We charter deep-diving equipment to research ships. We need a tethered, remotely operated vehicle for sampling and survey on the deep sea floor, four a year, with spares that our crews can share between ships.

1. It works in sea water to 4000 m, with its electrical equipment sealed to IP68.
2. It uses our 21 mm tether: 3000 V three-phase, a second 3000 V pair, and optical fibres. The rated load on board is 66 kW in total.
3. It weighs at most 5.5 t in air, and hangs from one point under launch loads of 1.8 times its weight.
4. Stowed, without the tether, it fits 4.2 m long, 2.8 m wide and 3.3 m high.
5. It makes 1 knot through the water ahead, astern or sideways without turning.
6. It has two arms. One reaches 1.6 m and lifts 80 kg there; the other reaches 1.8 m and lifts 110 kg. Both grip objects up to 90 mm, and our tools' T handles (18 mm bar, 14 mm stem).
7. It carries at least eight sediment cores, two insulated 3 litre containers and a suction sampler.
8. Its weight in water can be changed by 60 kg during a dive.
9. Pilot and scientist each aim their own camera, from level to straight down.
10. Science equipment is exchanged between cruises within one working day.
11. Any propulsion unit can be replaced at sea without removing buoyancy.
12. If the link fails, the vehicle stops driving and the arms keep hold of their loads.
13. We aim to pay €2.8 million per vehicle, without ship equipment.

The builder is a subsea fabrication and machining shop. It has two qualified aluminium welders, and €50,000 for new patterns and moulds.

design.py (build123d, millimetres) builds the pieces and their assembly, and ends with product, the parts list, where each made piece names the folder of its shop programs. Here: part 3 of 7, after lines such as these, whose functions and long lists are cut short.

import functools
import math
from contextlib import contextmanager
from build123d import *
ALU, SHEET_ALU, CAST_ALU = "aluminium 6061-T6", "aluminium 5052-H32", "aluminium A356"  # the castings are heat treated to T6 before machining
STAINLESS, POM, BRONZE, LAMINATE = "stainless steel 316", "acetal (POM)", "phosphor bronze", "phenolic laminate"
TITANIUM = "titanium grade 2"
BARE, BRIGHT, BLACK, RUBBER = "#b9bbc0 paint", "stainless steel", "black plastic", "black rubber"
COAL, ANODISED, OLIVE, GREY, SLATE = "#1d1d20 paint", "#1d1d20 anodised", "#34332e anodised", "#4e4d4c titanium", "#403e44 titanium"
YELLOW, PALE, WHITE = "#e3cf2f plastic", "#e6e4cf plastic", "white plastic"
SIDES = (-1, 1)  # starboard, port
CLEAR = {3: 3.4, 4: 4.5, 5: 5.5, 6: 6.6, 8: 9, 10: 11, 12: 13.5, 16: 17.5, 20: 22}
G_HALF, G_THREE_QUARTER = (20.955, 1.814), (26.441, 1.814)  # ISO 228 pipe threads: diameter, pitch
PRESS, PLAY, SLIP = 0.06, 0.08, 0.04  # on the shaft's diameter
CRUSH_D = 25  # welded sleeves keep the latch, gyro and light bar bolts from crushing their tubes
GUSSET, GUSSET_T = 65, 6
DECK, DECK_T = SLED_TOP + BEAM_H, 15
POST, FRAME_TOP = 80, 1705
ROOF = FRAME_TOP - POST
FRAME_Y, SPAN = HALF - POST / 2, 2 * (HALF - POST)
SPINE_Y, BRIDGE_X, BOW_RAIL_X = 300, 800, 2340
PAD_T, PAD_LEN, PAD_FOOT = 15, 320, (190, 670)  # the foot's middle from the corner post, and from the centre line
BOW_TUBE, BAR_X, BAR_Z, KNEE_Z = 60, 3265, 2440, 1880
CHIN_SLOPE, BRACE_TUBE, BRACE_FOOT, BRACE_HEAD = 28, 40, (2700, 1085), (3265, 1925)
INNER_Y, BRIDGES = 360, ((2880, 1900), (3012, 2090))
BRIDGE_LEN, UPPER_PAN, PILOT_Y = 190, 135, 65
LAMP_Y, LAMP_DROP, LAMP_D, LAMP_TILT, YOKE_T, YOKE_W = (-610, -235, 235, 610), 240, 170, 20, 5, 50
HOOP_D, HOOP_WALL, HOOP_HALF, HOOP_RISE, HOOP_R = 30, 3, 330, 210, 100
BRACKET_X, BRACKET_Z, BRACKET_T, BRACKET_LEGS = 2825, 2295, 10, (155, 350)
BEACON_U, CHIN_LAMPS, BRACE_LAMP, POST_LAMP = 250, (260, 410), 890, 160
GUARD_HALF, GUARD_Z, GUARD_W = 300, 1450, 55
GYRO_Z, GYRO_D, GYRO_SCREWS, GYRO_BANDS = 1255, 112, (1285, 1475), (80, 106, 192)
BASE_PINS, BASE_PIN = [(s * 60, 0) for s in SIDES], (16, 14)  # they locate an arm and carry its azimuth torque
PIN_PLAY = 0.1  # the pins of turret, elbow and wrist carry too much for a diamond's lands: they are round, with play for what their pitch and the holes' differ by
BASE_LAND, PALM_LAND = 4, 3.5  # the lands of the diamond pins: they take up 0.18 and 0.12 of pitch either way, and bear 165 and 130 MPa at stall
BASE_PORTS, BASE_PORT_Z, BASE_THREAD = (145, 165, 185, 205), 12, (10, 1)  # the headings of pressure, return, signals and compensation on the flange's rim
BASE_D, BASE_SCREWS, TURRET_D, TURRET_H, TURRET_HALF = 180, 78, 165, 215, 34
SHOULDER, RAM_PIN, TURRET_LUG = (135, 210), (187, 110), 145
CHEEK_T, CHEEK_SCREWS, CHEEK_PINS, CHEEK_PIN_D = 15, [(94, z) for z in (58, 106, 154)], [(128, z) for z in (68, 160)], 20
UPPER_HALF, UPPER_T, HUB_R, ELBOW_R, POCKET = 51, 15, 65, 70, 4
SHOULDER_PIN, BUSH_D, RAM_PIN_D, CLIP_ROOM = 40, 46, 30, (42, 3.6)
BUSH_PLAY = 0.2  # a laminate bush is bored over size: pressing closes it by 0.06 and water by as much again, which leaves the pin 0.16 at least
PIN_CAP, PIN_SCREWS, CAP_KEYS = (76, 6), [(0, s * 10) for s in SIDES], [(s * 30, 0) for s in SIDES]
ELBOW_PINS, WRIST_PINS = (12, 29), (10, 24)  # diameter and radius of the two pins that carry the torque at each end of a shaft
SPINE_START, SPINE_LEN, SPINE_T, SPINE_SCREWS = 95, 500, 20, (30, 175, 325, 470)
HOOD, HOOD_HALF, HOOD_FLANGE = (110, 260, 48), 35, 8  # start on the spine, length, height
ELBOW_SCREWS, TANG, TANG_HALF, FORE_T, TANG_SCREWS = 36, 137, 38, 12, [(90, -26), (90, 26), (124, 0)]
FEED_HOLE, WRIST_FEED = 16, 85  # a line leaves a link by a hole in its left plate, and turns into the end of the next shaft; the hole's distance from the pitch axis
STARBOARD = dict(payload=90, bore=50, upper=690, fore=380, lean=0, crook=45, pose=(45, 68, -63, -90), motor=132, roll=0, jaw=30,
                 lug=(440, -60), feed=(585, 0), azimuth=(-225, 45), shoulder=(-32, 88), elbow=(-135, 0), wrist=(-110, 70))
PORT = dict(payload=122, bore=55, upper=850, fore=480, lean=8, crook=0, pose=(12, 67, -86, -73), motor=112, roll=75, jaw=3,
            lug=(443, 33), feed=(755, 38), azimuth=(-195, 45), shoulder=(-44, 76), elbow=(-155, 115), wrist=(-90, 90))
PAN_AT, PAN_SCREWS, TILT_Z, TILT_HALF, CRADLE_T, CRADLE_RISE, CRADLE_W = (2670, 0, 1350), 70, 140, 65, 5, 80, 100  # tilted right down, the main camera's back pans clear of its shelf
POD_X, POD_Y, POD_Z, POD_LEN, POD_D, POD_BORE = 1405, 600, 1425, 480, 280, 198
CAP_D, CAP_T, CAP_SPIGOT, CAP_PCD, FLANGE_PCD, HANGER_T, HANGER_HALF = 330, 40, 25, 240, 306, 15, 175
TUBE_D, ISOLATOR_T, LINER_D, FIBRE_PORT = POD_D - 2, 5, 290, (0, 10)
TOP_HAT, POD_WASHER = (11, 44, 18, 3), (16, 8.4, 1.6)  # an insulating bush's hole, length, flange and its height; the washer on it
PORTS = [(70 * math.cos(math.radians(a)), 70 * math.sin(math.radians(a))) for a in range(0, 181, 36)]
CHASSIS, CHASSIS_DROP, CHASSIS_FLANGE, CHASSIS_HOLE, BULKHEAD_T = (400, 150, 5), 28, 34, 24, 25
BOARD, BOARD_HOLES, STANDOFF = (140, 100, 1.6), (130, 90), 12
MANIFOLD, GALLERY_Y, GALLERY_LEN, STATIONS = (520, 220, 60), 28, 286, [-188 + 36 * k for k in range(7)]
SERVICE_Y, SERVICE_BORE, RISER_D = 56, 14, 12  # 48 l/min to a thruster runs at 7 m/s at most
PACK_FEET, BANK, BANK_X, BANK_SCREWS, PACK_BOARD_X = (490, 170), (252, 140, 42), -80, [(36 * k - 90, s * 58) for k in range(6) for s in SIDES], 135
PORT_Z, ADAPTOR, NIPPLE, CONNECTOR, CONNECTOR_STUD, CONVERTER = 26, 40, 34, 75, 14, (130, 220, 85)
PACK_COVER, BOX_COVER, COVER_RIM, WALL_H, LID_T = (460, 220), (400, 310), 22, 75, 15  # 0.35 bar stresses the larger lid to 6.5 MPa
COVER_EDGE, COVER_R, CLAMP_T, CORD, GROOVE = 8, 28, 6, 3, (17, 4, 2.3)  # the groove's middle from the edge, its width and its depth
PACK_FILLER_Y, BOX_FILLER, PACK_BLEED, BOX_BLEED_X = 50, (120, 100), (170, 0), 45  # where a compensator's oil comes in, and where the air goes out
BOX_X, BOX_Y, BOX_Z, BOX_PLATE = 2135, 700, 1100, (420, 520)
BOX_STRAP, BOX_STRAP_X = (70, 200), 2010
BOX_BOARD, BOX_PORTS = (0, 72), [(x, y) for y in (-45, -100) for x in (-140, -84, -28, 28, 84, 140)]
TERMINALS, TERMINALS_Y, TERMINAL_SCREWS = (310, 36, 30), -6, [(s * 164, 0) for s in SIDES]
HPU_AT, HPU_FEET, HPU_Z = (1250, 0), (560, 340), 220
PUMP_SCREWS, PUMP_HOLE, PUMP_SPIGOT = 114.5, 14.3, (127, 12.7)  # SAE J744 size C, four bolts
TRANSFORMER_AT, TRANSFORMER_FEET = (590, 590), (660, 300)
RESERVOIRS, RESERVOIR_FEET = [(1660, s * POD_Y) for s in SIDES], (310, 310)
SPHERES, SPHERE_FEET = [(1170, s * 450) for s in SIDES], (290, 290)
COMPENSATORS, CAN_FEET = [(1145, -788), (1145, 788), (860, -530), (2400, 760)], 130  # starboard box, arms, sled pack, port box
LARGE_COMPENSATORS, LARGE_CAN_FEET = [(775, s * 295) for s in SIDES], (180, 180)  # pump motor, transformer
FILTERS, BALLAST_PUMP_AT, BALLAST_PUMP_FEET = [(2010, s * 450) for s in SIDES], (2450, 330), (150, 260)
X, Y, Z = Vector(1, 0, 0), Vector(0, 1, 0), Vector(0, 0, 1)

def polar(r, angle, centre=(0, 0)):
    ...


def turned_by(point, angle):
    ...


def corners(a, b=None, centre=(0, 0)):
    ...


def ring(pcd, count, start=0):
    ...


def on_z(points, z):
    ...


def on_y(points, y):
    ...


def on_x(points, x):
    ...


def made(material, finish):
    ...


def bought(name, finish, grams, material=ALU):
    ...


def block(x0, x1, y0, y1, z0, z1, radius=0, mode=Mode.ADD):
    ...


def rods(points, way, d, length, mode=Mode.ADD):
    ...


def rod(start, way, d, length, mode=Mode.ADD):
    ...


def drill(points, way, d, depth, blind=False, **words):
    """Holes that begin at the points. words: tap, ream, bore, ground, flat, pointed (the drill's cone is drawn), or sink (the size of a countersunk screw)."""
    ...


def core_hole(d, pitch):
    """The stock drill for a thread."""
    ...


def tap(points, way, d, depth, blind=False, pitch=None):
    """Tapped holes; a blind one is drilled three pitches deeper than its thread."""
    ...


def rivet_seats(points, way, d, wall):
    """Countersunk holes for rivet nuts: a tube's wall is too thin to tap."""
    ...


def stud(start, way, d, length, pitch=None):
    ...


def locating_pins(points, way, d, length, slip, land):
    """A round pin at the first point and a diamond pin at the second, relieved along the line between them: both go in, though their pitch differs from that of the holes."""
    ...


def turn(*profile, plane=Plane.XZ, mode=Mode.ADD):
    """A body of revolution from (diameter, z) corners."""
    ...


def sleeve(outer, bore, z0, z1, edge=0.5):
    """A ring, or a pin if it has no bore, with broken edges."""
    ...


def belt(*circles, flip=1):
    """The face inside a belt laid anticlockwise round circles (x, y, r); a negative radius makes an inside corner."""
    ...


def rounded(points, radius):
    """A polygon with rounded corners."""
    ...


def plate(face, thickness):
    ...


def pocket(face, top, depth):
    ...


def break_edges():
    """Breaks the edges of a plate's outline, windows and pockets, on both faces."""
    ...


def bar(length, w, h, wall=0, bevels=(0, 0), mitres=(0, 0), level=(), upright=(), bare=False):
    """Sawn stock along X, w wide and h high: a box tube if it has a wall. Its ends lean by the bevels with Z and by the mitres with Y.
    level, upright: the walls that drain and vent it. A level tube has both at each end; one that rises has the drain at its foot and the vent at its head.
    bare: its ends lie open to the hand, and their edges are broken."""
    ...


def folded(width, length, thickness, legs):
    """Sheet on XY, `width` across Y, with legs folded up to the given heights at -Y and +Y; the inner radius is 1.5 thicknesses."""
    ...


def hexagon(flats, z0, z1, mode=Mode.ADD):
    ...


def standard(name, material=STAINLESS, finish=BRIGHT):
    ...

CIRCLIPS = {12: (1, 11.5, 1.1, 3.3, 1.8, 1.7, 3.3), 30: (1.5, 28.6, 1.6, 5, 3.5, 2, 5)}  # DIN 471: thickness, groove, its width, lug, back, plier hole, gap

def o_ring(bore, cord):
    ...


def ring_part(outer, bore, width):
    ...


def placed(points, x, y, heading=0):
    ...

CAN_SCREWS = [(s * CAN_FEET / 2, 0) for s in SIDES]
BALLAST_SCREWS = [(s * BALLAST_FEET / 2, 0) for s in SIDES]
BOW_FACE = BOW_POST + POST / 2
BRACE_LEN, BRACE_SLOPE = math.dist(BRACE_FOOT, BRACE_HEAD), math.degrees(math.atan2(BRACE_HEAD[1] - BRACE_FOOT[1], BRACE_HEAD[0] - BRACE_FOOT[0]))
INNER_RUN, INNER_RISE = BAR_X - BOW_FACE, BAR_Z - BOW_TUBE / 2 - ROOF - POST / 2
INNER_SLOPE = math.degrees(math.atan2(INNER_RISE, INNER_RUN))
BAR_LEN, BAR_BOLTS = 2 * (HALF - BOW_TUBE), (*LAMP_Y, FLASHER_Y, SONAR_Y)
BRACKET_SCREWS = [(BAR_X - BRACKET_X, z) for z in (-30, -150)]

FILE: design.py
@made(ALU, BARE)
def make_bow_brace():
    with BuildPart() as part:
        bar(BRACE_LEN + 50, BRACE_TUBE, BRACE_TUBE, 4, bare=True)
        rivet_seats([(BRACE_LAMP, -BRACE_TUBE / 2, 0)], Y, 8, 4)
    return part.part


@made(ALU, BARE)
def make_light_bar():
    with BuildPart() as part:
        bar(BAR_LEN, BOW_TUBE, BOW_TUBE, 5, level=(-Z, Z), bare=True)
        drill([(BAR_LEN / 2 + y, 0, BOW_TUBE / 2) for y in BAR_BOLTS], -Z, CRUSH_D, BOW_TUBE)
    return part.part


@made(ALU, BARE)
def make_inner_bow_post():
    with BuildPart() as part:
        bar(math.hypot(INNER_RUN, INNER_RISE), BRACE_TUBE, BRACE_TUBE, 5, (INNER_SLOPE, INNER_SLOPE - 90), upright=(-Z, Z))
    return part.part


@made(ALU, BARE)
def make_camera_bridge():
    half = INNER_Y - BRACE_TUBE / 2
    with BuildPart() as part:
        plate(belt((0, -half, 0), (70, -half, 0), (BRIDGE_LEN - 30, -110, 30), (BRIDGE_LEN - 30, 110, 30), (70, half, 0), (0, half, 0)), PAD_T)
        break_edges()
        tap(on_z(corners(PAN_SCREWS, centre=(UPPER_PAN, 0)), PAD_T), -Z, 8, PAD_T)
        drill([(UPPER_PAN - 30, s * PILOT_Y, PAD_T) for s in SIDES], -Z, CLEAR[8], PAD_T)
    return part.part


@made(ALU, BARE)
def make_camera_guard():
    """A stirrup behind the upper camera; Y runs up from its lower edge."""
    top, inner = ROOF + POST / 2 - GUARD_Z, GUARD_HALF - GUARD_W
    with BuildPart() as part:
        plate(belt((12 - GUARD_HALF, 12, 12), (GUARD_HALF - 12, 12, 12), (GUARD_HALF, top, 0), (inner, top, 0), (inner - 20, GUARD_W + 20, -20),
                   (20 - inner, GUARD_W + 20, -20), (-inner, top, 0), (-GUARD_HALF, top, 0)), BRACKET_T)
        break_edges()
    return part.part


@made("aluminium 6061-T4", COAL)
def make_guard_hoop():
    with BuildPart() as part:
        with BuildLine(Plane.YZ) as path:
            FilletPolyline((-HOOP_HALF, 0), (-HOOP_HALF, HOOP_RISE), (HOOP_HALF, HOOP_RISE), (HOOP_HALF, 0), radius=HOOP_R)
        with BuildSketch(Plane((0, -HOOP_HALF, 0))):
            Circle(HOOP_D / 2)
            Circle(HOOP_D / 2 - HOOP_WALL, mode=Mode.SUBTRACT)
        sweep(path=path.wire())
        drill([(HOOP_D / 2, s * HOOP_HALF, 40) for s in SIDES], -X, 6, HOOP_D)
    return part.part


@made(SHEET_ALU, ANODISED)
def make_lamp_yoke():
    width = LAMP_D + 10 + 2 * YOKE_T
    with BuildPart() as part:
        folded(width, YOKE_W, YOKE_T, (LAMP_DROP + 25,) * 2)
        drill([(0, 0, YOKE_T)], -Z, CLEAR[12], YOKE_T)
        for side in SIDES:
            drill([(0, side * width / 2, LAMP_DROP)], -side * Y, CLEAR[10], YOKE_T)
    return part.part


LAMP = "HMI floodlight 120 V 400 W, 6000 m"


@bought(LAMP, COAL, 4200)
def make_floodlight():
    with BuildPart() as part:
        turn((0, -150), (50, -150), (50, -125), (96, -120), (104, -50), (LAMP_D - 8, -15), (LAMP_D - 8, 45), (LAMP_D, 45), (LAMP_D, 80), (100, 80), (100, 60), (0, 60))
        rod((0, -LAMP_D / 2 - 5, 0), Y, 30, LAMP_D + 10)
        for side in SIDES:
            tap([(0, side * (LAMP_D / 2 + 5), 0)], -side * Y, 10, 18)
    return part.part


def dome(d, base, rise):
    with BuildPart() as part:
        with BuildSketch(Plane.XZ):
            with BuildLine():
                Polyline((0, base + rise), (0, 0), (d / 2, 0), (d / 2, base))
                TangentArc((0, base + rise), (d / 2, base), tangent=(1, 0))
            make_face()
        revolve(axis=Axis.Z)
    return part.part


@bought(LAMP, "#f4f6ee plastic", 400, "glass")
def make_floodlight_glass():
    return dome(100, 20, 22)


EAR = (31, 54)


@bought("pencil lamp 24 V 50 W with mounting ear, 6000 m", COAL, 800)
def make_small_lamp():
    """The ear's screw runs along Y, and the head looks along Z."""
    with BuildPart() as part:
        turn((0, -110), (16, -110), (22, -40), (34, -30), (34, 15), (66, 30), (70, 40), (70, 85), (62, 92), (0, 92))
        block(-12, EAR[0] + 13, EAR[1] - 12, EAR[1], -12, 12)
        block(-12, 12, 0, EAR[1], -12, 12)
        drill([(*EAR, 0)], -Y, CLEAR[8], 12)
    return part.part


@bought("LED work lamp 24 V 10 W, 6000 m", WHITE, 500)
def make_deck_lamp():
    with BuildPart() as part:
        rod((0, 0, 0), Z, 26, 70)
        with Locations((0, 0, 88)):
            Sphere(28)
        stud((0, 0, 0), -Z, 8, 13)
    return part.part


@bought("xenon flasher with battery, 7000 m", WHITE, 1000, TITANIUM)
def make_flasher():
    with BuildPart() as part:
        turn((0, 0), (46, 0), (46, 85), (34, 95), (34, 135), (20, 150), (0, 150))
        tap([(0, 0, 0)], Z, 12, 18)
    return part.part


SONAR = "scanning sonar 675 kHz, 4000 m, 24 V 10 W"


@bought(SONAR, COAL, 3400)
def make_sonar():
    with BuildPart() as part:
        rod((-70, 0, -75), X, 100, 190)
        block(-25, 25, -25, 25, -40, 0, 6)
        tap([(0, 0, 0)], -Z, 12, 18)
    return part.part


@bought(SONAR, "#c8431f plastic", 400, "TPU")
def make_sonar_head():
    return dome(72, 70, 16)


BRACKET_LEN = BAR_X + BOW_TUBE / 2 - BRACKET_X
SENSOR_SCREWS, BEACON_SCREWS = (-25, -190), (-20, -55)


@made(ALU, BARE)
def make_sensor_bracket():
    """X runs forward from the rub rail's end, and Y up from its top."""
    first, second = BRACKET_LEGS
    with BuildPart() as part:
        plate(belt((0, 0, 0), (0, -70, 0), (first - 88, -120, -50), (first - 30, -202, 8), (first + 30, -202, 8), (first + 88, -125, -50), (second - 88, -125, -50),
                   (second - 30, -202, 8), (BRACKET_LEN - 8, -202, 8), (BRACKET_LEN, 0, 0)), BRACKET_T)
        for x in BRACKET_LEGS:
            block(x - 13, x + 13, -165, -55, 0, BRACKET_T, 8, Mode.SUBTRACT)
        break_edges()
        screws = BRACKET_SCREWS + [(x, z) for x in BRACKET_LEGS for z in SENSOR_SCREWS] + [(BEACON_U, z) for z in BEACON_SCREWS]
        drill(on_z(screws, BRACKET_T), -Z, CLEAR[8], BRACKET_T)
    return part.part


def mounting_lugs(stations, reach, root=0, d=8):
    """Tapped lugs toward -Y."""
    for z in stations:
        block(-11, 11, -reach, -root, z - 11, z + 11)
    tap([(0, -reach, z) for z in stations], Y, d, d + 6)


PROBE, BEACON, GYRO = "oxygen probe, 7000 m, 12 V 0.5 W", "acoustic transponder with battery, 4000 m", "fibre-optic gyro compass, 6000 m, 24 V 12 W"


@bought(PROBE, "#a9abb4 paint", 1100, TITANIUM)
def make_water_probe():
    with BuildPart() as part:
        turn((0, -380), (42, -380), (42, -300), (34, -300), (34, -215), (42, -215), (42, 55), (0, 55))
        mounting_lugs(SENSOR_SCREWS, 26)
    return part.part


@bought(PROBE, "#8a1f2a plastic", 80, POM)
def make_probe_plug():
    with BuildPart() as part:
        turn((0, 0), (30, 0), (30, 65), (16, 80), (0, 80))
    return part.part


@bought(BEACON, "#a9abb4 paint", 4200)
def make_transponder():
    with BuildPart() as part:
        turn((0, -150), (64, -150), (64, -110), (76, -105), (76, 125), (66, 125), (66, 190), (0, 190))
        mounting_lugs(BEACON_SCREWS, 95)
    return part.part


@bought(BEACON, BLACK, 500, POM)
def make_transponder_collar():
    with BuildPart() as part:
        turn((66, 0), (126, 0), (134, 4), (134, 66), (126, 70), (76, 70), (76, 65), (66, 65))
        for angle in range(45, 360, 90):
            out = Vector(polar(1, angle))
            heads = [out * 62 + Z * z for z in (18, 52)]
            rods(heads, out, 12, 6, Mode.SUBTRACT)
            rods(heads, out, 10, 4)
    return part.part


@bought(BEACON, YELLOW, 400, "TPU")
def make_transponder_head():
    with BuildPart() as part:
        turn((0, 0), (76, 0), (76, 15), (86, 15), (86, 70), (72, 84), (0, 84))
    return part.part


GYRO_OFF = 80


@bought(GYRO, BLACK, 7000, TITANIUM)
def make_gyro():
    with BuildPart() as part:
        turn((0, 5), (GYRO_D, 5), (GYRO_D, 438), (GYRO_D - 10, 445), (0, 445))
    return part.part


@bought(GYRO, "#6d6f78 plastic", 1800, "PVC")
def make_gyro_cradle():
    with BuildPart() as part:
        turn((0, 0), (136, 0), (136, 250), (GYRO_D, 250), (GYRO_D, 5), (0, 5))
        mounting_lugs([z - GYRO_Z for z in GYRO_SCREWS], GYRO_OFF, GYRO_D / 2 + 2, 12)
    return part.part


@bought(GYRO, BRIGHT, 50, STAINLESS)
def make_gyro_band():
    with BuildPart() as part:
        sleeve(139, 136, 0, 14, 0.3)
        rod((74, -14, 7), Y, 12, 28)
    return part.part


# ---- Cameras
PAN_TILT = "oil-filled pan and tilt unit, worm gear motors with their own RS-485 servo controller, potentiometers, slip rings with coax, 24 V 160 W, 6000 m"
TILT_SCREWS = [(s * 16, 0) for s in SIDES]


@made(ALU, COAL)
def make_camera_post():
    with BuildPart() as part:
        bar(ROOF - PAN_AT[2] - PAD_T, BOW_TUBE, BOW_TUBE, 5, upright=(-Z, -Z))
    return part.part


@made(ALU, COAL)
def make_camera_shelf():
    """The main camera hangs under it; the origin is on the pan axis."""
    with BuildPart() as part:
        block(-46, BOW_FACE - PAN_AT[0], -48, 48, 0, PAD_T, 10)
        tap(on_z(corners(PAN_SCREWS), PAD_T), -Z, 8, PAD_T)
    return part.part


@bought(PAN_TILT, COAL, 1500)
def make_pan_base():
    with BuildPart() as part:
        block(-46, 46, -46, 46, 0, 10, 10)
        rod((0, 0, 10), Z, 70, 20)
        rod((0, 0, 30), Z, 40, 50)
        drill(on_z(corners(PAN_SCREWS), 0), Z, CLEAR[8], 10)
    return part.part


@bought(PAN_TILT, COAL, 4500)
def make_pan_housing():
    with BuildPart() as part:
        rod((0, 0, 30.1), Z, 70, TILT_Z - 30)
        rod((0, 2 - TILT_HALF, TILT_Z), Y, 100, 2 * TILT_HALF - 4)
        rod((0, 0, 30), Z, 40.1, 50.2, Mode.SUBTRACT)
        rod((0, -TILT_HALF, TILT_Z), Y, 50.1, 2 * TILT_HALF, Mode.SUBTRACT)
    return part.part


@bought(PAN_TILT, BRIGHT, 900, STAINLESS)
def make_tilt_shaft():
    with BuildPart() as part:
        rod((0, -TILT_HALF, 0), Y, 50, 2 * TILT_HALF)
        for side in SIDES:
            rod((0, side * TILT_HALF, 0), -side * Y, 60, 1.9)
            tap(on_y(TILT_SCREWS, side * TILT_HALF), -side * Y, 8, 16)
    return part.part


CAMERA_SCREWS = [(s * 30, 0) for s in SIDES]


@made(SHEET_ALU, BARE)
def make_camera_cradle():
    width = 2 * (TILT_HALF + CRADLE_T)
    with BuildPart() as part:
        folded(width, CRADLE_W, CRADLE_T, (CRADLE_RISE + 32,) * 2)
        drill(on_z(CAMERA_SCREWS, CRADLE_T), -Z, CLEAR[8], CRADLE_T)
        for side in SIDES:
            drill([(x, side * width / 2, CRADLE_RISE) for x, _ in TILT_SCREWS], -side * Y, CLEAR[8], CRADLE_T)
            drill([(0, side * width / 2, CRADLE_RISE)], -side * Y, 12, CRADLE_T)  # camera lead
    return part.part


def camera(d, front, back, bezel, screws):
    """It looks along Z, and its foot lies toward -Y."""
    with BuildPart() as part:
        turn((0, -back), (d - 14, -back), (d, 8 - back), (d, front - 70), (bezel, front - 45), (bezel, front), (bezel - 30, front), (bezel - 30, front - 12), (0, front - 12))
        block(-22, 22, -d / 2 - 12, 0, -48, 48)
        tap([(0, -d / 2 - 12, z) for z, _ in screws], Y, 8, 14)
    return part.part


MAIN_CAMERA, UPPER_CAMERA, PILOT_CAMERA = (170, 230, 220, 220), (120, 130, 130, 150), (84, 110, 80, 100)  # body, front, back, bezel
SIDE_SOCKET = 30  # from the upper camera's back
ZOOM, SCIENCE, PILOT = "HD zoom camera, dome port, 4500 m, 24 V 40 W", "colour zoom camera with side-entry socket, 6000 m, 24 V 12 W", "pilot camera, 6000 m, 24 V 5 W"


@bought(ZOOM, COAL, 26000, TITANIUM)
def make_main_camera():
    return camera(*MAIN_CAMERA, CAMERA_SCREWS)


@bought(ZOOM, "#2b3340 plastic", 2000, "glass")
def make_main_camera_dome():
    return dome(MAIN_CAMERA[3] - 30, 12, 60)


@bought(SCIENCE, COAL, 6000, TITANIUM)
def make_upper_camera():
    return camera(*UPPER_CAMERA, CAMERA_SCREWS)


@bought(SCIENCE, "#2b3340 plastic", 500, "glass")
def make_upper_camera_dome():
    return dome(UPPER_CAMERA[3] - 30, 12, 30)


@bought(PILOT, GREY, 2000, TITANIUM)
def make_pilot_camera():
    return camera(*PILOT_CAMERA, [(0, 0)])


@bought(PILOT, "#2b3340 plastic", 150, "glass")
def make_pilot_camera_dome():
    return dome(PILOT_CAMERA[3] - 30, 12, 16)


# =====================================================================================================================
# =====================================================================================================================
FOOT_PLATE = 12


def feet(pitch, d, margin=22):
    block(-pitch[0] / 2 - margin, pitch[0] / 2 + margin, -pitch[1] / 2 - margin, pitch[1] / 2 + margin, 0, FOOT_PLATE, margin - 2)
    drill(on_z(corners(*pitch), 0), Z, CLEAR[d], FOOT_PLATE)


PUMP_FACE = 350


@bought("oil-filled subsea induction motor, 56 kW, 3000 V, 1800 rpm, foot mounted, with SAE C pump pad", COAL, 360000, "cast iron")
def make_pump_motor():
    pilot, floor = PUMP_SPIGOT[0] + 0.1, PUMP_FACE - PUMP_SPIGOT[1] - 1
    with BuildPart() as part:
        turn((0, -350), (300, -350), (400, -320), (400, -280), (370, -280), (370, 260), (400, 260), (400, 300), (280, PUMP_FACE), (pilot, PUMP_FACE), (pilot, floor), (0, floor),
             plane=Plane((0, 0, HPU_Z), x_dir=Y, z_dir=-Z))
        block(-250, 230, -120, 120, 0, 100)
        block(-300, -160, -70, 70, HPU_Z + 150, HPU_Z + 250, 15)  # terminal box
        feet(HPU_FEET, 12)
        tap(on_x(corners(PUMP_SCREWS, centre=(0, HPU_Z)), PUMP_FACE), -X, 12, 24)
    return part.part


@bought("tandem axial piston pump, 100 + 28 cc, 207 bar, power limited, with relief valves, SAE C four-bolt flange and shaft", COAL, 72000, "cast iron")
def make_tandem_pump():
    spigot, length = PUMP_SPIGOT
    with BuildPart() as part:
        block(-73, 73, -73, 73, 0, 20, 16)
        turn((0, -length), (spigot, -length), (spigot, 0), (136, 0), (136, 90), (230, 105), (230, 240), (130, 245), (130, 280), (160, 290), (160, 400), (0, 405))
        block(-50, 50, 0, 150, 130, 220, 10)  # pressure compensators
        block(-35, 35, 0, 110, 310, 380, 10)
        drill(on_z(corners(PUMP_SCREWS), 0), Z, PUMP_HOLE, 20)
    return part.part


@bought("oil-filled subsea transformer and termination tank, 3000 V to 120 V, 10 kVA, with fused outputs", COAL, 240000)
def make_transformer():
    with BuildPart() as part:
        block(-300, 300, -165, 165, 0, 340, 25)
        block(-312, 312, -177, 177, 340, 365, 30)
        feet(TRANSFORMER_FEET, 12)
    return part.part


@bought("compensated reservoir, 15.8 litres, spring and rolling diaphragm, set to 0.35 bar, filled", COAL, 42000)
def make_reservoir():
    with BuildPart() as part:
        turn((0, 0), (340, 0), (340, 190), (366, 190), (366, 230), (330, 230), (330, 440), (290, 467), (0, 467))
        feet(RESERVOIR_FEET, 10, 18)
    return part.part


@bought("titanium buoyancy sphere, 34 litres, 4000 m, on its skirt", SLATE, 52000, TITANIUM)
def make_buoyancy_sphere():
    with BuildPart() as part:
        with Locations((0, 0, 245)):
            Sphere(220)
            Cylinder(228, 24)
        rod((0, 0, 0), Z, 280, 90)
        feet(SPHERE_FEET, 12)
    return part.part


@bought("seawater ballast pump, 4:1 intensifier with check and flood valves, 450 bar", BRIGHT, 38000, STAINLESS)
def make_ballast_pump():
    with BuildPart() as part:
        block(-55, 55, -100, 100, 0, 150, 8)
        rod((0, -190, 95), Y, 90, 380)
        feet(BALLAST_PUMP_FEET, 10, 18)
    return part.part


def can(*profile):
    with BuildPart() as part:
        turn(*profile)
        block(-CAN_FEET / 2 - 14, CAN_FEET / 2 + 14, -30, 30, 0, FOOT_PLATE, 12)
        drill(on_z(CAN_SCREWS, 0), Z, CLEAR[10], FOOT_PLATE)
    return part.part


@bought("spring compensator, 1 litre, set to 0.35 bar, filled", WHITE, 3600, POM)
def make_compensator():
    """Its body is two cups with a band round their seam, and stands on four stay rods about the spring's tube."""
    waist = 130
    body = can((0, 0), (62, 0), (62, waist), (98, waist), (98, 180), (102, 180), (102, 188), (98, 188), (98, 230), (104, 230), (104, 240), (98, 240), (98, 240.5), (56, 245), (56, 360), (0, 360))
    with BuildPart() as part:
        add(body)
        rods(on_z(corners(64, 48), 0), Z, 8, waist)
    return part.part


# The transformer's 40 litres shrink by 1.8 from a 27 C deck to 4000 m and 2 C, and swell by 0.8 when hot; the motor's 28 litres by 1.3 and 1.1
@bought("spring compensator, 6 litres, rolling diaphragm, set to 0.35 bar, filled to 4 litres", COAL, 12500, POM)
def make_large_compensator():
    with BuildPart() as part:
        turn((0, 0), (200, 0), (200, 190), (220, 190), (220, 220), (200, 220), (200, 370), (170, 390), (0, 390))
        feet(LARGE_CAN_FEET, 10, 16)
    return part.part


@bought("pressure filter, 10 micron, water absorbing, 250 bar", COAL, 9500)
def make_oil_filter():
    return can((0, 0), (104, 0), (104, 90), (90, 95), (90, 320), (60, 345), (0, 345))


@bought("lead trim weight, 40 kg", "#4a4c50 paint", 40000, "lead")
def make_trim_weight():
    with BuildPart() as part:
        block(-150, 150, -65, 65, 0, 92, 10)
        drill(on_z(BALLAST_SCREWS, 0), Z, CLEAR[12], 92)
        drill(on_z(BALLAST_SCREWS, 92), -Z, 30, 25)
    return part.part


@bought("zinc disc anode, 100 mm, 1.3 kg", "zinc steel", 1300, "zinc")
def make_anode():
    with BuildPart() as part:
        turn((CLEAR[10], 0), (100, 0), (90, 25), (24, 25), (24, 12), (CLEAR[10], 12))
    return part.part


@bought("zinc button anode, 40 mm, with M8 stud", "zinc steel", 130, "zinc")
def make_arm_anode():
    with BuildPart() as part:
        turn((0, 0), (40, 0), (36, 14), (0, 14))
        stud((0, 0, 0), -Z, 8, 14)
    return part.part


# ---- Valve packs and junction boxes: a wall between two O-rings and a flat lid, filled with oil through the base and bled at the top
def cover_screws(size):
    a, b = size[0] / 2 - COVER_EDGE, size[1] / 2 - COVER_EDGE
    return [(k * (a - 14) / 2, s * b) for s in SIDES for k in range(-2, 3)] + [(s * a, k * round(b / 3)) for s in SIDES for k in SIDES]


def cover_line(size, inset):
    """The face that lies so far inside a cover's edge, with its corners about those of the room."""
    a, b = size[0] / 2 - inset, size[1] / 2 - inset
    return rounded([(-a, -b), (a, -b), (a, b), (-a, b)], COVER_R + COVER_RIM - inset)


def cord_groove(size, top):
    middle, width, depth = GROOVE
    extrude(Pos(0, 0, top) * (cover_line(size, middle - width / 2) - cover_line(size, middle + width / 2)), amount=depth, dir=-Z, mode=Mode.SUBTRACT)


def cover_wall(size, plugs=()):
    with BuildPart() as part:
        block(-size[0] / 2, size[0] / 2, -size[1] / 2, size[1] / 2, 0, WALL_H, 3)
        extrude(cover_line(size, COVER_RIM), amount=WALL_H, dir=Z, mode=Mode.SUBTRACT)
        cord_groove(size, WALL_H)
        drill(on_z(cover_screws(size), WALL_H), -Z, CLEAR[6], WALL_H)
        for point, out in plugs:
            tap([point], -out, 10, COVER_RIM, pitch=1)
    return part.part


def cover_lid(size, plugs=()):
    with BuildPart() as part:
        block(-size[0] / 2, size[0] / 2, -size[1] / 2, size[1] / 2, 0, LID_T)
        drill(on_z(cover_screws(size), LID_T), -Z, CLEAR[6], LID_T)
        for point, out in plugs:
            tap([point], -out, 10, LID_T, pitch=1)
    return part.part


PACK_PLUGS = [((*PACK_BLEED, LID_T), Z)]
BOX_PLUGS = [((BOX_BLEED_X, s * BOX_COVER[1] / 2, WALL_H / 2), Y * s) for s in SIDES]  # drain and bleed


def cover_clamp(size):
    """A frame that spreads the screws' load along the lid's edge."""
    with BuildPart() as part:
        block(-size[0] / 2, size[0] / 2, -size[1] / 2, size[1] / 2, 0, CLAMP_T, 3)
        extrude(cover_line(size, COVER_RIM), amount=CLAMP_T, dir=Z, mode=Mode.SUBTRACT)
        break_edges()
        drill(on_z(cover_screws(size), CLAMP_T), -Z, CLEAR[6], CLAMP_T)
    return part.part


def cover_cord(size):
    with BuildPart() as part:
        with BuildSketch(Plane.YZ):
            with Locations((GROOVE[0] - size[1] / 2, 0)):
                Circle(CORD / 2)
        sweep(path=cover_line(size, GROOVE[0]).outer_wire())
    return part.part


@made(ALU, ANODISED)
def make_pack_wall():
    return cover_wall(PACK_COVER)


@made("PETG", "#26241c plastic")
def make_pack_cover():
    return cover_lid(PACK_COVER, PACK_PLUGS)


@made(ALU, ANODISED)
def make_pack_clamp():
    return cover_clamp(PACK_COVER)


@bought(f"O-ring cord {CORD} mm, nitrile, vulcanised to a ring 1165 long", RUBBER, 10, "rubber NBR")
def make_pack_ring():
    return cover_cord(PACK_COVER)


@made(ALU, ANODISED)
def make_box_wall():
    return cover_wall(BOX_COVER, BOX_PLUGS)


@made("PETG", "clear")
def make_box_cover():
    return cover_lid(BOX_COVER)


@made(ALU, ANODISED)
def make_box_clamp():
    return cover_clamp(BOX_COVER)


@bought(f"O-ring cord {CORD} mm, nitrile, vulcanised to a ring 1225 long", RUBBER, 10, "rubber NBR")
def make_box_ring():
    return cover_cord(BOX_COVER)


PACK_BOARD = corners(*BOARD_HOLES[::-1], (PACK_BOARD_X, 0))
GALLERIES, RISER_X = [(-MANIFOLD[0] / 2, s * GALLERY_Y, PORT_Z) for s in SIDES], 198


@made(ALU, ANODISED)
def make_manifold():
    """Pressure and return galleries run along it; each valve has both, and two service ports that come out at the sides.
    The ports are to ISO 1179-1, and their fittings seal on the milled sides."""
    length, width, height = MANIFOLD
    with BuildPart() as part:
        block(-length / 2, length / 2, -width / 2, width / 2, 0, height)
        drill(GALLERIES, X, core_hole(*G_THREE_QUARTER), GALLERY_LEN, blind=True, pointed=True)
        tap(GALLERIES, X, G_THREE_QUARTER[0], 18, pitch=G_THREE_QUARTER[1])
        drill([(x, s * y, height) for x in STATIONS for s in SIDES for y in (GALLERY_Y, SERVICE_Y)], -Z, RISER_D, height - PORT_Z, blind=True, pointed=True)
        for side in SIDES:
            drill([(x, side * width / 2, PORT_Z) for x in STATIONS], -side * Y, SERVICE_BORE, width / 2 - SERVICE_Y + 3, blind=True, pointed=True)
            tap([(x, side * width / 2, PORT_Z) for x in STATIONS], -side * Y, G_HALF[0], 17, blind=True, pitch=G_HALF[1])
        drill(on_z(corners(*PACK_FEET), height), -Z, CLEAR[10], height)
        tap(on_z(cover_screws(PACK_COVER), height), -Z, 6, 16, blind=True)
        tap(on_z(placed(BANK_SCREWS, BANK_X, 0), height), -Z, 8, 15, blind=True)
        tap(on_z(PACK_BOARD, height), -Z, 3, 8, blind=True)
        drill([(length / 2, 0, PORT_Z)], -X, 14, length / 2 - RISER_X, blind=True)  # the harness comes in here and rises beside the board
        tap([(length / 2, 0, PORT_Z)], -X, 16, 18)
        drill([(RISER_X, 0, height)], -Z, 18, height - 16, blind=True)
        drill([(length / 2, PACK_FILLER_Y, PORT_Z)], -X, 9, length / 2 - RISER_X + 4, blind=True)  # and the oil that fills the cover, here
        tap([(length / 2, PACK_FILLER_Y, PORT_Z)], -X, 10, 12, pitch=1)
        drill([(RISER_X, PACK_FILLER_Y, height)], -Z, 8, height - PORT_Z, blind=True)
        cord_groove(PACK_COVER, height)
    return part.part


@bought("bank of seven proportional valves with lock valves, 24 V 0.4 A each, 60 l/min each, for use in oil to 6000 m", "#7d7a3c paint", 13000)
def make_valve_bank():
    with BuildPart() as part:
        block(-BANK[0] / 2, BANK[0] / 2, -BANK[1] / 2, BANK[1] / 2, 0, BANK[2], 16)
        rods([(x - BANK_X, s * 30, BANK[2]) for x in STATIONS for s in SIDES], Z, 28, 30)
        drill(on_z(BANK_SCREWS, 0), Z, CLEAR[8], BANK[2])
    return part.part


def adaptor(thread, shank, flats, nipple, bore, length):
    with BuildPart() as part:
        stud((0, 0, 0), -Z, thread[0], shank, pitch=thread[1])
        hexagon(flats, 0, 12)
        turn((0, 12), (nipple, 12), (nipple, length - 5), (bore + 2, length), (0, length))
        rod((0, 0, -shank), Z, bore, length + shank, Mode.SUBTRACT)
    return part.part


@bought("hose adaptor G 3/4 with captive face seal, ISO 1179-2, to JIC 14, 350 bar", BRIGHT, 150, STAINLESS)
def make_hose_adaptor():
    return adaptor(G_THREE_QUARTER, 16, 32, 30, 18, ADAPTOR)


@bought("hose adaptor G 1/2 with captive face seal, ISO 1179-2, to JIC 10, 350 bar", BRIGHT, 85, STAINLESS)
def make_service_adaptor():
    return adaptor(G_HALF, 14, 27, 22, 12, NIPPLE)


@bought("screw plug G 1/2 with captive face seal, ISO 1179-2, stainless A4, hexagon socket 10", BRIGHT, 50, STAINLESS)
def make_service_plug():
    with BuildPart() as part:
        stud((0, 0, 0), -Z, G_HALF[0], 14, pitch=G_HALF[1])
        rod((0, 0, 0), Z, 27, 5)
        hexagon(10, -4, 5, Mode.SUBTRACT)
    return part.part


@bought("screw plug DIN908 M10x1 with captive seal, stainless A4, hexagon socket 5", BRIGHT, 6, STAINLESS)
def make_port_plug():
    with BuildPart() as part:
        stud((0, 0, 0), -Z, 10, 8, pitch=1)
        rod((0, 0, 0), Z, 14, 3)
        hexagon(5, -2, 3, Mode.SUBTRACT)
    return part.part


@made("FR4", "green plastic")
def make_driver_board():
    with BuildPart() as part:
        block(-BOARD[0] / 2, BOARD[0] / 2, -BOARD[1] / 2, BOARD[1] / 2, 0, BOARD[2])
        drill(on_z(corners(*BOARD_HOLES), 0), Z, 3.2, BOARD[2])
    return part.part


@bought(f"hexagon standoff M3 x {STANDOFF}, male and female, brass", "brass", 2, "brass C360")
def make_standoff():
    with BuildPart() as part:
        hexagon(5.5, 0, STANDOFF)
        stud((0, 0, 0), -Z, 3, 6)
        tap([(0, 0, STANDOFF)], -Z, 3, 7)
    return part.part


def connector():
    with BuildPart() as part:
        stud((0, 0, 0), -Z, 16, CONNECTOR_STUD)
        hexagon(24, 0, 10)
        turn((0, 10), (22, 10), (22, 22), (30, 22), (30, 52), (20, 56), (18, CONNECTOR), (0, CONNECTOR))
    return part.part


@bought("wet-mate bulkhead connector with O-ring and keyed plug, M16, 12 contacts, 600 V 15 A", RUBBER, 180, "brass C360")
def make_bulkhead_connector():
    return connector()


@bought("hybrid bulkhead connector with O-ring and keyed plug, M16, four 75 ohm coaxial and 10 signal contacts, 6000 m", RUBBER, 200, TITANIUM)
def make_signal_connector():
    return connector()


@bought("camera bulkhead connector with O-ring and keyed plug, M16, one 75 ohm HD coaxial and 6 contacts of 10 A, 6000 m", RUBBER, 190, TITANIUM)
def make_video_connector():
    return connector()


@bought("optical bulkhead connector with O-ring and keyed plug, M16, four single-mode fibres, 6000 m", SLATE, 160, TITANIUM)
def make_fibre_connector():
    return connector()

@bought("terminal rail with 8 fused ways for 24 V and 12 V, 4 ways for 120 V, 24 signal ways and 4 coaxial couplers", "#8d9196 plastic", 700, "PA6")
def make_terminal_rail():
    length, width, height = TERMINALS
    with BuildPart() as part:
        block(-length / 2 - 16, length / 2 + 16, -width / 2, width / 2, 0, 4, 3)
        block(-length / 2, length / 2, -width / 2, width / 2, 4, height)
        drill(on_z(TERMINAL_SCREWS, 0), Z, CLEAR[5], 4)
    return part.part


@made(ALU, COAL)
def make_box_plate():
    """The origin is the middle of the cover."""
    with BuildPart() as part:
        block(-BOX_PLATE[0] / 2, BOX_PLATE[0] / 2, DECK - BOX_Z, DECK - BOX_Z + BOX_PLATE[1], 0, PAD_T)
        block(-150, 150, DECK - BOX_Z + 50, -BOX_COVER[1] / 2 - 30, 0, PAD_T, 30, Mode.SUBTRACT)
        break_edges()
        tap(on_z(cover_screws(BOX_COVER), PAD_T), -Z, 6, PAD_T)
        tap(on_z(corners(*BOARD_HOLES, BOX_BOARD), PAD_T), -Z, 3, 8, blind=True)
        tap(on_z(placed(TERMINAL_SCREWS, 0, TERMINALS_Y), PAD_T), -Z, 5, 10, blind=True)
        tap(on_z(BOX_PORTS, PAD_T), -Z, 16, PAD_T)
        tap([(*BOX_FILLER, PAD_T)], -Z, 10, PAD_T, pitch=1)
        cord_groove(BOX_COVER, PAD_T)
    return part.part


@made(ALU, BARE)
def make_box_strap():
    """Leads are tied to it above the starboard box."""
    width, height = BOX_STRAP
    with BuildPart() as part:
        block(-width / 2, width / 2, 0, height, 0, GUSSET_T)
        drill([(s * 16, height - 35, GUSSET_T) for s in SIDES], -Z, 12, GUSSET_T)
    return part.part


# ---- One-atmosphere pods. Each is closed and tested on the bench. Its flange is screwed to the hanger over an isolator and through insulating bushes,
# and its far end floats in a rubber liner, so that no metal joins the titanium to the frame
CAP_SCREWS, FLANGE_SCREWS = ring(CAP_PCD, 6), ring(FLANGE_PCD, 6, 30)
CHASSIS_SCREWS = [(s * 50, -CHASSIS_DROP - CHASSIS_HOLE) for s in SIDES]


@made(ALU, COAL)
def make_pod_hanger():
    """It hangs between a spine and a side rail; X runs outboard."""
    inboard, outboard, low, top = SPINE_Y + POST / 2 - POD_Y, SPAN / 2 - POD_Y, ROOF - POD_Z, FRAME_TOP - POD_Z - 10
    with BuildPart() as part:
        plate(belt((0, 0, HANGER_HALF), (outboard, low, 0), (outboard, top, 0), (inboard, top, 0), (inboard, low + 5, 0), (inboard + 55, low + 5, -10)), HANGER_T)
        drill([(0, 0, HANGER_T)], -Z, POD_D + 4, HANGER_T)
        break_edges()
        tap(on_z(FLANGE_SCREWS, HANGER_T), -Z, 8, HANGER_T)
    return part.part


@made(ALU, COAL)
def make_pod_stand():
    with BuildPart() as part:
        plate(belt((-HANGER_HALF, DECK - POD_Z, 0), (HANGER_HALF, DECK - POD_Z, 0), (0, 0, HANGER_HALF)), HANGER_T)
        block(-110, 110, DECK - POD_Z + 70, -230, 0, HANGER_T, 50, Mode.SUBTRACT)
        drill([(0, 0, HANGER_T)], -Z, LINER_D, HANGER_T)
        break_edges()
    return part.part


@made(POM, BLACK)
def make_pod_isolator():
    with BuildPart() as part:
        rod((0, 0, 0), Z, CAP_D, ISOLATOR_T)
        drill([(0, 0, ISOLATOR_T)], -Z, POD_D, ISOLATOR_T)
        drill(on_z(FLANGE_SCREWS, ISOLATOR_T), -Z, TOP_HAT[0], ISOLATOR_T)
    return part.part


@bought(f"flange insulating bush for M8, one-piece sleeve and washer, {TOP_HAT[1]} long, glass laminate G-10", "#7f8f5a plastic", 4, LAMINATE)
def make_insulating_bush():
    """Its sleeve reaches through the cap into the isolator."""
    hole, length, flange, height = TOP_HAT
    with BuildPart() as part:
        turn((POD_WASHER[1], -length), (hole - 1, -length), (hole - 0.4, 0.5 - length), (hole - 0.4, 0), (flange, 0), (flange, height), (POD_WASHER[1], height))
    return part.part


@standard("ISO7089 M8")
def make_pod_washer():
    return ring_part(*POD_WASHER)


@bought("self-adhesive neoprene strip 15 x 6, 890 long", RUBBER, 110, "rubber CR")
def make_pod_liner():
    return ring_part(LINER_D, TUBE_D, HANGER_T)


@made(TITANIUM, SLATE)
def make_pod_tube():
    with BuildPart() as part:
        turn((POD_BORE + 4, 0), (TUBE_D, 0), (TUBE_D, POD_LEN), (POD_BORE + 4, POD_LEN), (POD_BORE + 2, POD_LEN - 3), (POD_BORE + 2, POD_LEN - CAP_SPIGOT - 3),
             (POD_BORE, POD_LEN - CAP_SPIGOT - 5),
             (POD_BORE, CAP_SPIGOT + 5), (POD_BORE + 2, CAP_SPIGOT + 3), (POD_BORE + 2, 3))
        tap(on_z(CAP_SCREWS, 0), Z, 8, 17, blind=True)
        tap(on_z(CAP_SCREWS, POD_LEN), -Z, 8, 17, blind=True)
    return part.part


POD_SEAL = (192, 5)


def pod_cap(d):
    spigot, root = POD_BORE + 2 - 0.15, POD_SEAL[0]
    turn((0, -CAP_SPIGOT), (spigot - 3, -CAP_SPIGOT), (spigot, 3 - CAP_SPIGOT), (spigot, -16.5), (root, -16.5), (root, -10.5), (spigot, -10.5), (spigot, 0),
         (d - 2, 0), (d, 1), (d, CAP_T - 2), (d - 4, CAP_T), (0, CAP_T))
    drill(on_z(CAP_SCREWS, CAP_T), -Z, CLEAR[8], CAP_T)


@made(TITANIUM, SLATE)
def make_blank_cap():
    with BuildPart() as part:
        pod_cap(TUBE_D)
        drill([(0, 0, CAP_T)], -Z, 6, CAP_T + CAP_SPIGOT)
        tap([(0, 0, CAP_T)], -Z, 10, 12, blind=True, pitch=1)
    return part.part


@bought("vacuum test port and relief valve, M10 x 1, with O-ring, 6000 m", SLATE, 15, TITANIUM)
def make_relief_valve():
    with BuildPart() as part:
        stud((0, 0, 0), -Z, 10, 10, pitch=1)
        hexagon(17, 0, 8)
        rod((0, 0, 8), Z, 14, 8)
    return part.part


@made(TITANIUM, SLATE)
def make_connector_cap():
    with BuildPart() as part:
        pod_cap(CAP_D)
        drill(on_z(FLANGE_SCREWS, CAP_T), -Z, TOP_HAT[0], CAP_T)
        drill(on_z([*PORTS, FIBRE_PORT], CAP_T), -Z, 14, CAP_T + CAP_SPIGOT)
        tap(on_z([*PORTS, FIBRE_PORT], CAP_T), -Z, 16, 18)
        tap(on_z(CHASSIS_SCREWS, -CAP_SPIGOT), Z, 6, 13, blind=True)
    return part.part


@standard("ORING 192x5", "rubber NBR", RUBBER)
def make_pod_ring():
    return o_ring(*POD_SEAL)


POD_BOARD_Y, POD_SUPPLY_Y, POD_UNIT_SCREWS = -115, 60, 150


@made(SHEET_ALU, "aluminium")
def make_pod_chassis():
    """The flange at -Y goes on the cap, and the other on the bulkhead. Board and converter sit on the underside, which faces up in the pod."""
    length, width, thickness = CHASSIS
    with BuildPart() as part:
        folded(length, width, thickness, (CHASSIS_FLANGE,) * 2)
        for side in SIDES:
            drill([(x, side * length / 2, CHASSIS_HOLE) for x, _ in CHASSIS_SCREWS], -side * Y, CLEAR[6], thickness)
        tap(on_z(corners(*BOARD_HOLES, (0, POD_BOARD_Y)), thickness), -Z, 3, thickness)
        drill([(0, POD_SUPPLY_Y + s * POD_UNIT_SCREWS / 2, thickness) for s in SIDES], -Z, CLEAR[6], thickness)
    return part.part


@made(ALU, "aluminium")
def make_pod_bulkhead():
    """It carries the chassis' far end in the tube's bore, and passes the converter's heat to the wall."""
    with BuildPart() as part:
        sleeve(POD_BORE - 0.4, 0, 0, BULKHEAD_T, 1.5)
        tap(on_z(CHASSIS_SCREWS, BULKHEAD_T), -Z, 6, 13, blind=True)
        drill([(0, 40, BULKHEAD_T)], -Z, 20, BULKHEAD_T)  # lets the air through to the test port
    return part.part


@bought("converter 120 V AC to 24 V DC 600 W and 12 V DC 50 W with fused outputs, lamp contactors, earth-fault monitor and fibre multiplexer for 4 video and 12 serial channels", "aluminium", 3800)
def make_pod_converter():
    with BuildPart() as part:
        block(-CONVERTER[0] / 2, CONVERTER[0] / 2, -CONVERTER[1] / 2, CONVERTER[1] / 2, 0, CONVERTER[2], 4)
        tap([(0, s * POD_UNIT_SCREWS / 2, 0) for s in SIDES], Z, 6, 10)
    return part.part


# =====================================================================================================================
# Manipulators. A side plate lies on XY with its outer face up: X along the link, Y toward its back; flip -1 is the left one.
# =====================================================================================================================
AZIMUTH = "hydraulic vane actuator, 270 degrees, 1100 N m at 207 bar, with bearings, resolver, and a rotary union for three oil ways and signals from its flange to its top"
ELBOW = "hydraulic vane actuator, 270 degrees, 1900 N m at 207 bar, with bearings, resolver, and a rotary union from its shaft's end to its tang"
WRIST_UNIT = "hydraulic pitch and yaw vane actuator, 180 degrees, 900 N m at 207 bar, with resolvers, and rotary unions from the pitch shaft's end to the yaw shaft's"
ROLL = "gerotor wrist motor with hollow shaft and rotary union, 170 N m, 35 rpm"
SHOULDER_RAM = "hydraulic cylinder {}/30 x 200, cross tubes with a greased composite bush at each end for 30 mm pins, swivel ports, 207 bar, with position sensor"
JAW_RAM = "hydraulic jaw cylinder 32/16 x 16, flange mounted, with a round and a diamond 10 mm dowel through its nose, 207 bar"


@bought(AZIMUTH, COAL, 7000, STAINLESS)
def make_azimuth_base():
    with BuildPart() as part:
        turn((0, 0), (BASE_D, 0), (BASE_D, 24), (90, 24), (90, 170), (120, 170), (120, 190), (0, 190))
        locating_pins(on_z(BASE_PINS, 0), -Z, *BASE_PIN, SLIP, BASE_LAND)
        tap(on_z(corners(BASE_SCREWS), 0), Z, 12, 22)
        out = Vector(polar(1, BASE_PORTS[3]))
        tap([out * BASE_D / 2 + Z * BASE_PORT_Z], -out, BASE_THREAD[0], 12, pitch=BASE_THREAD[1])
    return part.part


SWAN_NECK = (106, 68, 150, 20)  # its riser's distance from the port, its height, its reach and its bends' radius; it stands where the turret's cheeks don't swing


@bought("swan-neck hose fitting, M10 x 1 swivel stud, 10 mm tube, stainless", BRIGHT, 90, STAINLESS)
def make_swan_neck():
    """Z leads out of the port, and X up."""
    riser, height, reach, radius = SWAN_NECK
    with BuildPart() as part:
        with BuildLine(Plane.XZ) as path:
            FilletPolyline((0, 0), (0, riser), (height, riser), (height, reach), radius=radius)
        with BuildSketch():
            Circle(5)
        sweep(path=path.wire())
        hexagon(14, 0, 16)
        rod((height, 0, reach), -Z, 14, 20)
        stud((0, 0, 0), -Z, BASE_THREAD[0], 9, BASE_THREAD[1])
    return part.part


@bought(AZIMUTH, "#4b4733 paint", 9000)
def make_turret():
    with BuildPart() as part:
        turn((90.1, 24.1), (TURRET_D, 24.1), (TURRET_D, TURRET_H - 14), (TURRET_D - 16, TURRET_H - 8), (90, TURRET_H - 8), (90, TURRET_H), (0, TURRET_H), (0, 190.1),
             (120.2, 190.1), (120.2, 169.9), (90.1, 169.9))
        block(65, TURRET_LUG, -TURRET_HALF, TURRET_HALF, 50, 178)
        block(65, 112, -TURRET_HALF, TURRET_HALF, 35, 50)
        rods(on_y(CHEEK_PINS, -TURRET_HALF - CHEEK_T), Y, CHEEK_PIN_D - PIN_PLAY, 2 * (TURRET_HALF + CHEEK_T))
        tap(on_y(CHEEK_SCREWS, -TURRET_HALF), Y, 12, 2 * TURRET_HALF)
    return part.part


def flipped(points, flip, z):
    return [(x, flip * y, z) for x, y in points]


def cheek(flip):
    with BuildPart() as part:
        plate(belt((84, 42, 7), (112, 45, 10), (*RAM_PIN, 30), (*SHOULDER, 43), (84, 180, 7), flip=flip), CHEEK_T)
        drill(flipped([SHOULDER], flip, CHEEK_T), -Z, BUSH_D, CHEEK_T, bore=True)
        drill(flipped([RAM_PIN], flip, CHEEK_T), -Z, RAM_PIN_D, CHEEK_T, bore=True)
        drill(flipped([RAM_PIN], flip, CHEEK_T), -Z, *CLIP_ROOM, blind=True, flat=True)
        drill(flipped(CHEEK_PINS, flip, CHEEK_T), -Z, CHEEK_PIN_D, CHEEK_T, ream=True)
        drill(flipped(CHEEK_SCREWS, flip, CHEEK_T), -Z, CLEAR[12], CHEEK_T, sink=12)
    return part.part


@made(ALU, OLIVE)
def make_right_cheek():
    return cheek(1)


@made(ALU, OLIVE)
def make_left_cheek():
    return cheek(-1)


@made(LAMINATE, "#4a3524 plastic")
def make_shoulder_bush():
    with BuildPart() as part:
        flange, bore = UPPER_HALF - TURRET_HALF - CHEEK_T - 0.2, SHOULDER_PIN + BUSH_PLAY
        turn((bore, -CHEEK_T), (BUSH_D - 1, -CHEEK_T), (BUSH_D + PRESS, 1 - CHEEK_T), (BUSH_D + PRESS, 0), (62, 0), (62, flange), (bore + 1, flange), (bore, flange - 0.5))
    return part.part


UPPER_OUT = UPPER_HALF + UPPER_T


@made(STAINLESS, "#55565a stainless steel")
def make_shoulder_pin():
    with BuildPart() as part:
        shank, end = SHOULDER_PIN - PLAY, -2 * UPPER_OUT
        turn((0, end), (shank - 2, end), (shank, end + 1.5), (shank, 0), (56, 0), (56, 4), (52, 6), (0, 6))
        tap(on_z(PIN_SCREWS, end), Z, 8, 16, blind=True)
    return part.part


@made(STAINLESS, "#55565a stainless steel")
def make_pin_cap():
    """It is screwed to both the pin and the left plate, so that the pin turns only in its bushes."""
    with BuildPart() as part:
        rod((0, 0, 0), Z, *PIN_CAP)
        drill(on_z(PIN_SCREWS, 0), Z, CLEAR[8], PIN_CAP[1])
        drill(on_z(CAP_KEYS, 0), Z, CLEAR[6], PIN_CAP[1])
    return part.part


def clipped_pin(d, half):
    """A ground pin with a circlip's groove beyond each end of its grip, which reaches `half` either way."""
    _, groove, width, *_ = CIRCLIPS[d]
    shank, near, far, end = d - SLIP, half + 0.1, half + 0.1 + width, half + CLIP_ROOM[1]
    side = [(shank, near), (groove, near), (groove, far), (shank, far), (shank, end - 0.5), (shank - 1, end), (0, end)]
    with BuildPart() as part:
        turn(*[(across, -z) for across, z in side[::-1]], *side)
    return part.part


LOWER_GRIP = TURRET_HALF + CHEEK_T - CLIP_ROOM[1]


@made(STAINLESS, BRIGHT)
def make_lower_ram_pin():
    return clipped_pin(RAM_PIN_D, LOWER_GRIP)


@made(STAINLESS, BRIGHT)
def make_upper_ram_pin():
    """The ram's cross tube fills the room between the plates, so that a stalled ram bends the pin to 195 MPa only."""
    return clipped_pin(RAM_PIN_D, UPPER_OUT)


RAM_SHUT, RAM_TRAVEL = 341, 200


def ram_eye(half):
    """The cross tube, between plates that stand `half` either way."""
    rod((0, 1 - half, 0), Y, 48, 2 * half - 2)
    rod((0, -half, 0), Y, RAM_PIN_D + 0.04, 2 * half, Mode.SUBTRACT)


def ram_barrel(arm, half):
    bore = arm["bore"]
    with BuildPart() as part:
        turn((0, 18), (44, 18), (bore + 10, 34), (bore + 10, 296), (30.1, 296), (30.1, 68 + RAM_TRAVEL), (bore, 68 + RAM_TRAVEL), (bore, 40), (0, 40))
        ram_eye(half)
    return part.part


def ram_rod(arm, half):
    piston = arm["bore"] - 0.1
    with BuildPart() as part:
        turn((0, 16), (30, 16), (30, RAM_SHUT - 68), (piston, RAM_SHUT - 68), (piston, RAM_SHUT - 40), (0, RAM_SHUT - 40))
        ram_eye(half)
    return part.part


@bought(SHOULDER_RAM.format(STARBOARD["bore"]), COAL, 3500, STAINLESS)
def make_shoulder_barrel():
    return ram_barrel(STARBOARD, UPPER_HALF)


@bought(SHOULDER_RAM.format(STARBOARD["bore"]), "chrome", 2300, STAINLESS)
def make_shoulder_rod():
    return ram_rod(STARBOARD, TURRET_HALF)


@bought(SHOULDER_RAM.format(PORT["bore"]), COAL, 3700, STAINLESS)
def make_port_shoulder_barrel():
    return ram_barrel(PORT, TURRET_HALF)


@bought(SHOULDER_RAM.format(PORT["bore"]), "chrome", 2700, STAINLESS)
def make_port_shoulder_rod():
    return ram_rod(PORT, UPPER_HALF)


def spine_points(arm):
    return [turned_by((SPINE_START + x, HUB_R - SPINE_T / 2), arm["lean"]) for x in SPINE_SCREWS]


def shaft_screws(pitch, x=0):
    return corners(pitch, centre=(x, 0))


def shaft_seat(x, top, spigot, pins):
    """Reamed holes for a shaft's spigot and its two pins."""
    drill([(x, 0, top)], -Z, spigot, top, ream=True)
    drill([(x + s * pins[1], 0, top) for s in SIDES], -Z, pins[0], top, ream=True)


STARBOARD_OUTLINE = [(0, 0, HUB_R), (230, -70, 35), (450, -62, 38), (STARBOARD["upper"], 0, ELBOW_R)]
STARBOARD_POCKETS = [[(78, 36), (78, -58), (150, -74), (205, 36)], [(172, -80), (300, -88), (300, -18), (202, -18)], [(210, -4), (400, -4), (400, 36), (228, 36)],
                     [(415, -22), (520, -22), (520, 36), (415, 36)], [(535, -66), (620, -54), (620, 36), (535, 36)]]
PORT_OUTLINE = [(0, 0, HUB_R), (430, -58, 40), (690, -45, -50), (PORT["upper"], 0, ELBOW_R), (*turned_by((730, 0), PORT["lean"]), HUB_R)]
PORT_POCKETS = [[(80, -54), (200, -64), (80, 44)], [(222, -66), (222, 64), (102, 46)], [(238, -68), (395, -74), (238, 60)], [(405, -58), (405, 90), (256, 68)],
                [(478, -20), (560, -20), (670, 28), (670, 126), (478, 100)], [(690, 40), (790, 10), (815, 50), (735, 140), (690, 134)]]


def upper_plate(arm, outline, pockets, flip):
    with BuildPart() as part:
        plate(belt(*outline, flip=flip), UPPER_T)
        for points in pockets:
            pocket(rounded([(x, flip * y) for x, y in points][::flip], 8), UPPER_T, POCKET)
        break_edges()
        drill([(0, 0, UPPER_T)], -Z, SHOULDER_PIN, UPPER_T, bore=True)
        drill(flipped([arm["lug"]], flip, UPPER_T), -Z, RAM_PIN_D, UPPER_T, ream=True)
        shaft_seat(arm["upper"], UPPER_T, 24, ELBOW_PINS)
        if flip < 0:
            tap(on_z(CAP_KEYS, UPPER_T), -Z, 6, UPPER_T)
            drill(flipped([arm["feed"]], flip, UPPER_T), -Z, FEED_HOLE, UPPER_T)
        drill(flipped(shaft_screws(ELBOW_SCREWS, arm["upper"]), flip, UPPER_T), -Z, CLEAR[10], UPPER_T)
        drill(flipped(spine_points(arm), flip, UPPER_T), -Z, CLEAR[8], UPPER_T)
    return part.part


@made(ALU, OLIVE)
def make_alloy_upper_right():
    return upper_plate(STARBOARD, STARBOARD_OUTLINE, STARBOARD_POCKETS, 1)


@made(ALU, OLIVE)
def make_alloy_upper_left():
    return upper_plate(STARBOARD, STARBOARD_OUTLINE, STARBOARD_POCKETS, -1)


@made(TITANIUM, GREY)
def make_titanium_upper_right():
    return upper_plate(PORT, PORT_OUTLINE, PORT_POCKETS, 1)


@made(TITANIUM, GREY)
def make_titanium_upper_left():
    return upper_plate(PORT, PORT_OUTLINE, PORT_POCKETS, -1)


HOOD_SCREWS = [(HOOD[0] + x, s * 43) for x in (25, HOOD[1] / 2, HOOD[1] - 25) for s in SIDES]
SERVO_BLOCK, SERVO_SCREWS, SERVO_SEAT, HOSE_WAY, ARM_ANODE = (200, 56, 40), 40, 33, 30, (440, -24)
SERVO_OVER, SERVO_UNDER = HOOD[0] + HOOD[1] / 2, 130  # the block lies in the hood to starboard, and under the spine to port
# Pressure, return, signals and compensation: where each fitting stands on the block's end, facing the shoulder, and their length
SERVO_PITCH, SERVO_FITTING = {"starboard": 28, "port": 36}, 28
SERVO_PORTS = {name: on_x(corners(pitch, 20, (0, SERVO_BLOCK[2] / 2)), -SERVO_BLOCK[0] / 2) for name, pitch in SERVO_PITCH.items()}


def spacer_bar(length, half, thickness, screws):
    """A flat bar between two side plates, tapped in both edges."""
    bar(length, 2 * half, thickness)
    for side in SIDES:
        tap([(x, side * half, 0) for x in screws], -side * Y, 8, 19, blind=True)


def arm_spine(servo):
    spacer_bar(SPINE_LEN, UPPER_HALF, SPINE_T, SPINE_SCREWS)
    tap([(servo + s * SERVO_SCREWS, 0, SPINE_T / 2) for s in SIDES], -Z, 6, SPINE_T)
    tap([(*ARM_ANODE, -SPINE_T / 2)], Z, 8, SPINE_T)


@made(ALU, OLIVE)
def make_alloy_spine():
    with BuildPart() as part:
        arm_spine(SERVO_OVER)
        tap(on_z(HOOD_SCREWS, SPINE_T / 2), -Z, 6, SPINE_T)
        drill([(SERVO_OVER, 0, SPINE_T / 2)], -Z, HOSE_WAY, SPINE_T)
    return part.part


@made(TITANIUM, GREY)
def make_titanium_spine():
    with BuildPart() as part:
        arm_spine(SERVO_UNDER)
    return part.part


SERVO = "block of seven servo valves with RS-485 slave controller, sealed, oil filled and compensated for 6000 m, 207 bar, 19 l/min, 24 V 1 A, with JIC 4 fittings and plug at the end, {} apart"


def servo_block(ports):
    length, width, height = SERVO_BLOCK
    with BuildPart() as part:
        block(-length / 2, length / 2, -width / 2, width / 2, 0, height, 4)
        drill([(s * SERVO_SCREWS, 0, 0) for s in SIDES], Z, CLEAR[6], height)
        drill([(s * SERVO_SCREWS, 0, SERVO_SEAT) for s in SIDES], Z, 11, height - SERVO_SEAT)
        rods(ports, -X, 11, SERVO_FITTING)
        with BuildSketch(*[Plane(Vector(p) - X * (SERVO_FITTING - 18), z_dir=-X) for p in ports]):
            RegularPolygon(7, 6, major_radius=False)
        extrude(amount=14)
    return part.part


@bought(SERVO.format(SERVO_PITCH["starboard"]), "#7d7a3c paint", 1600)
def make_servo_block():
    return servo_block(SERVO_PORTS["starboard"])
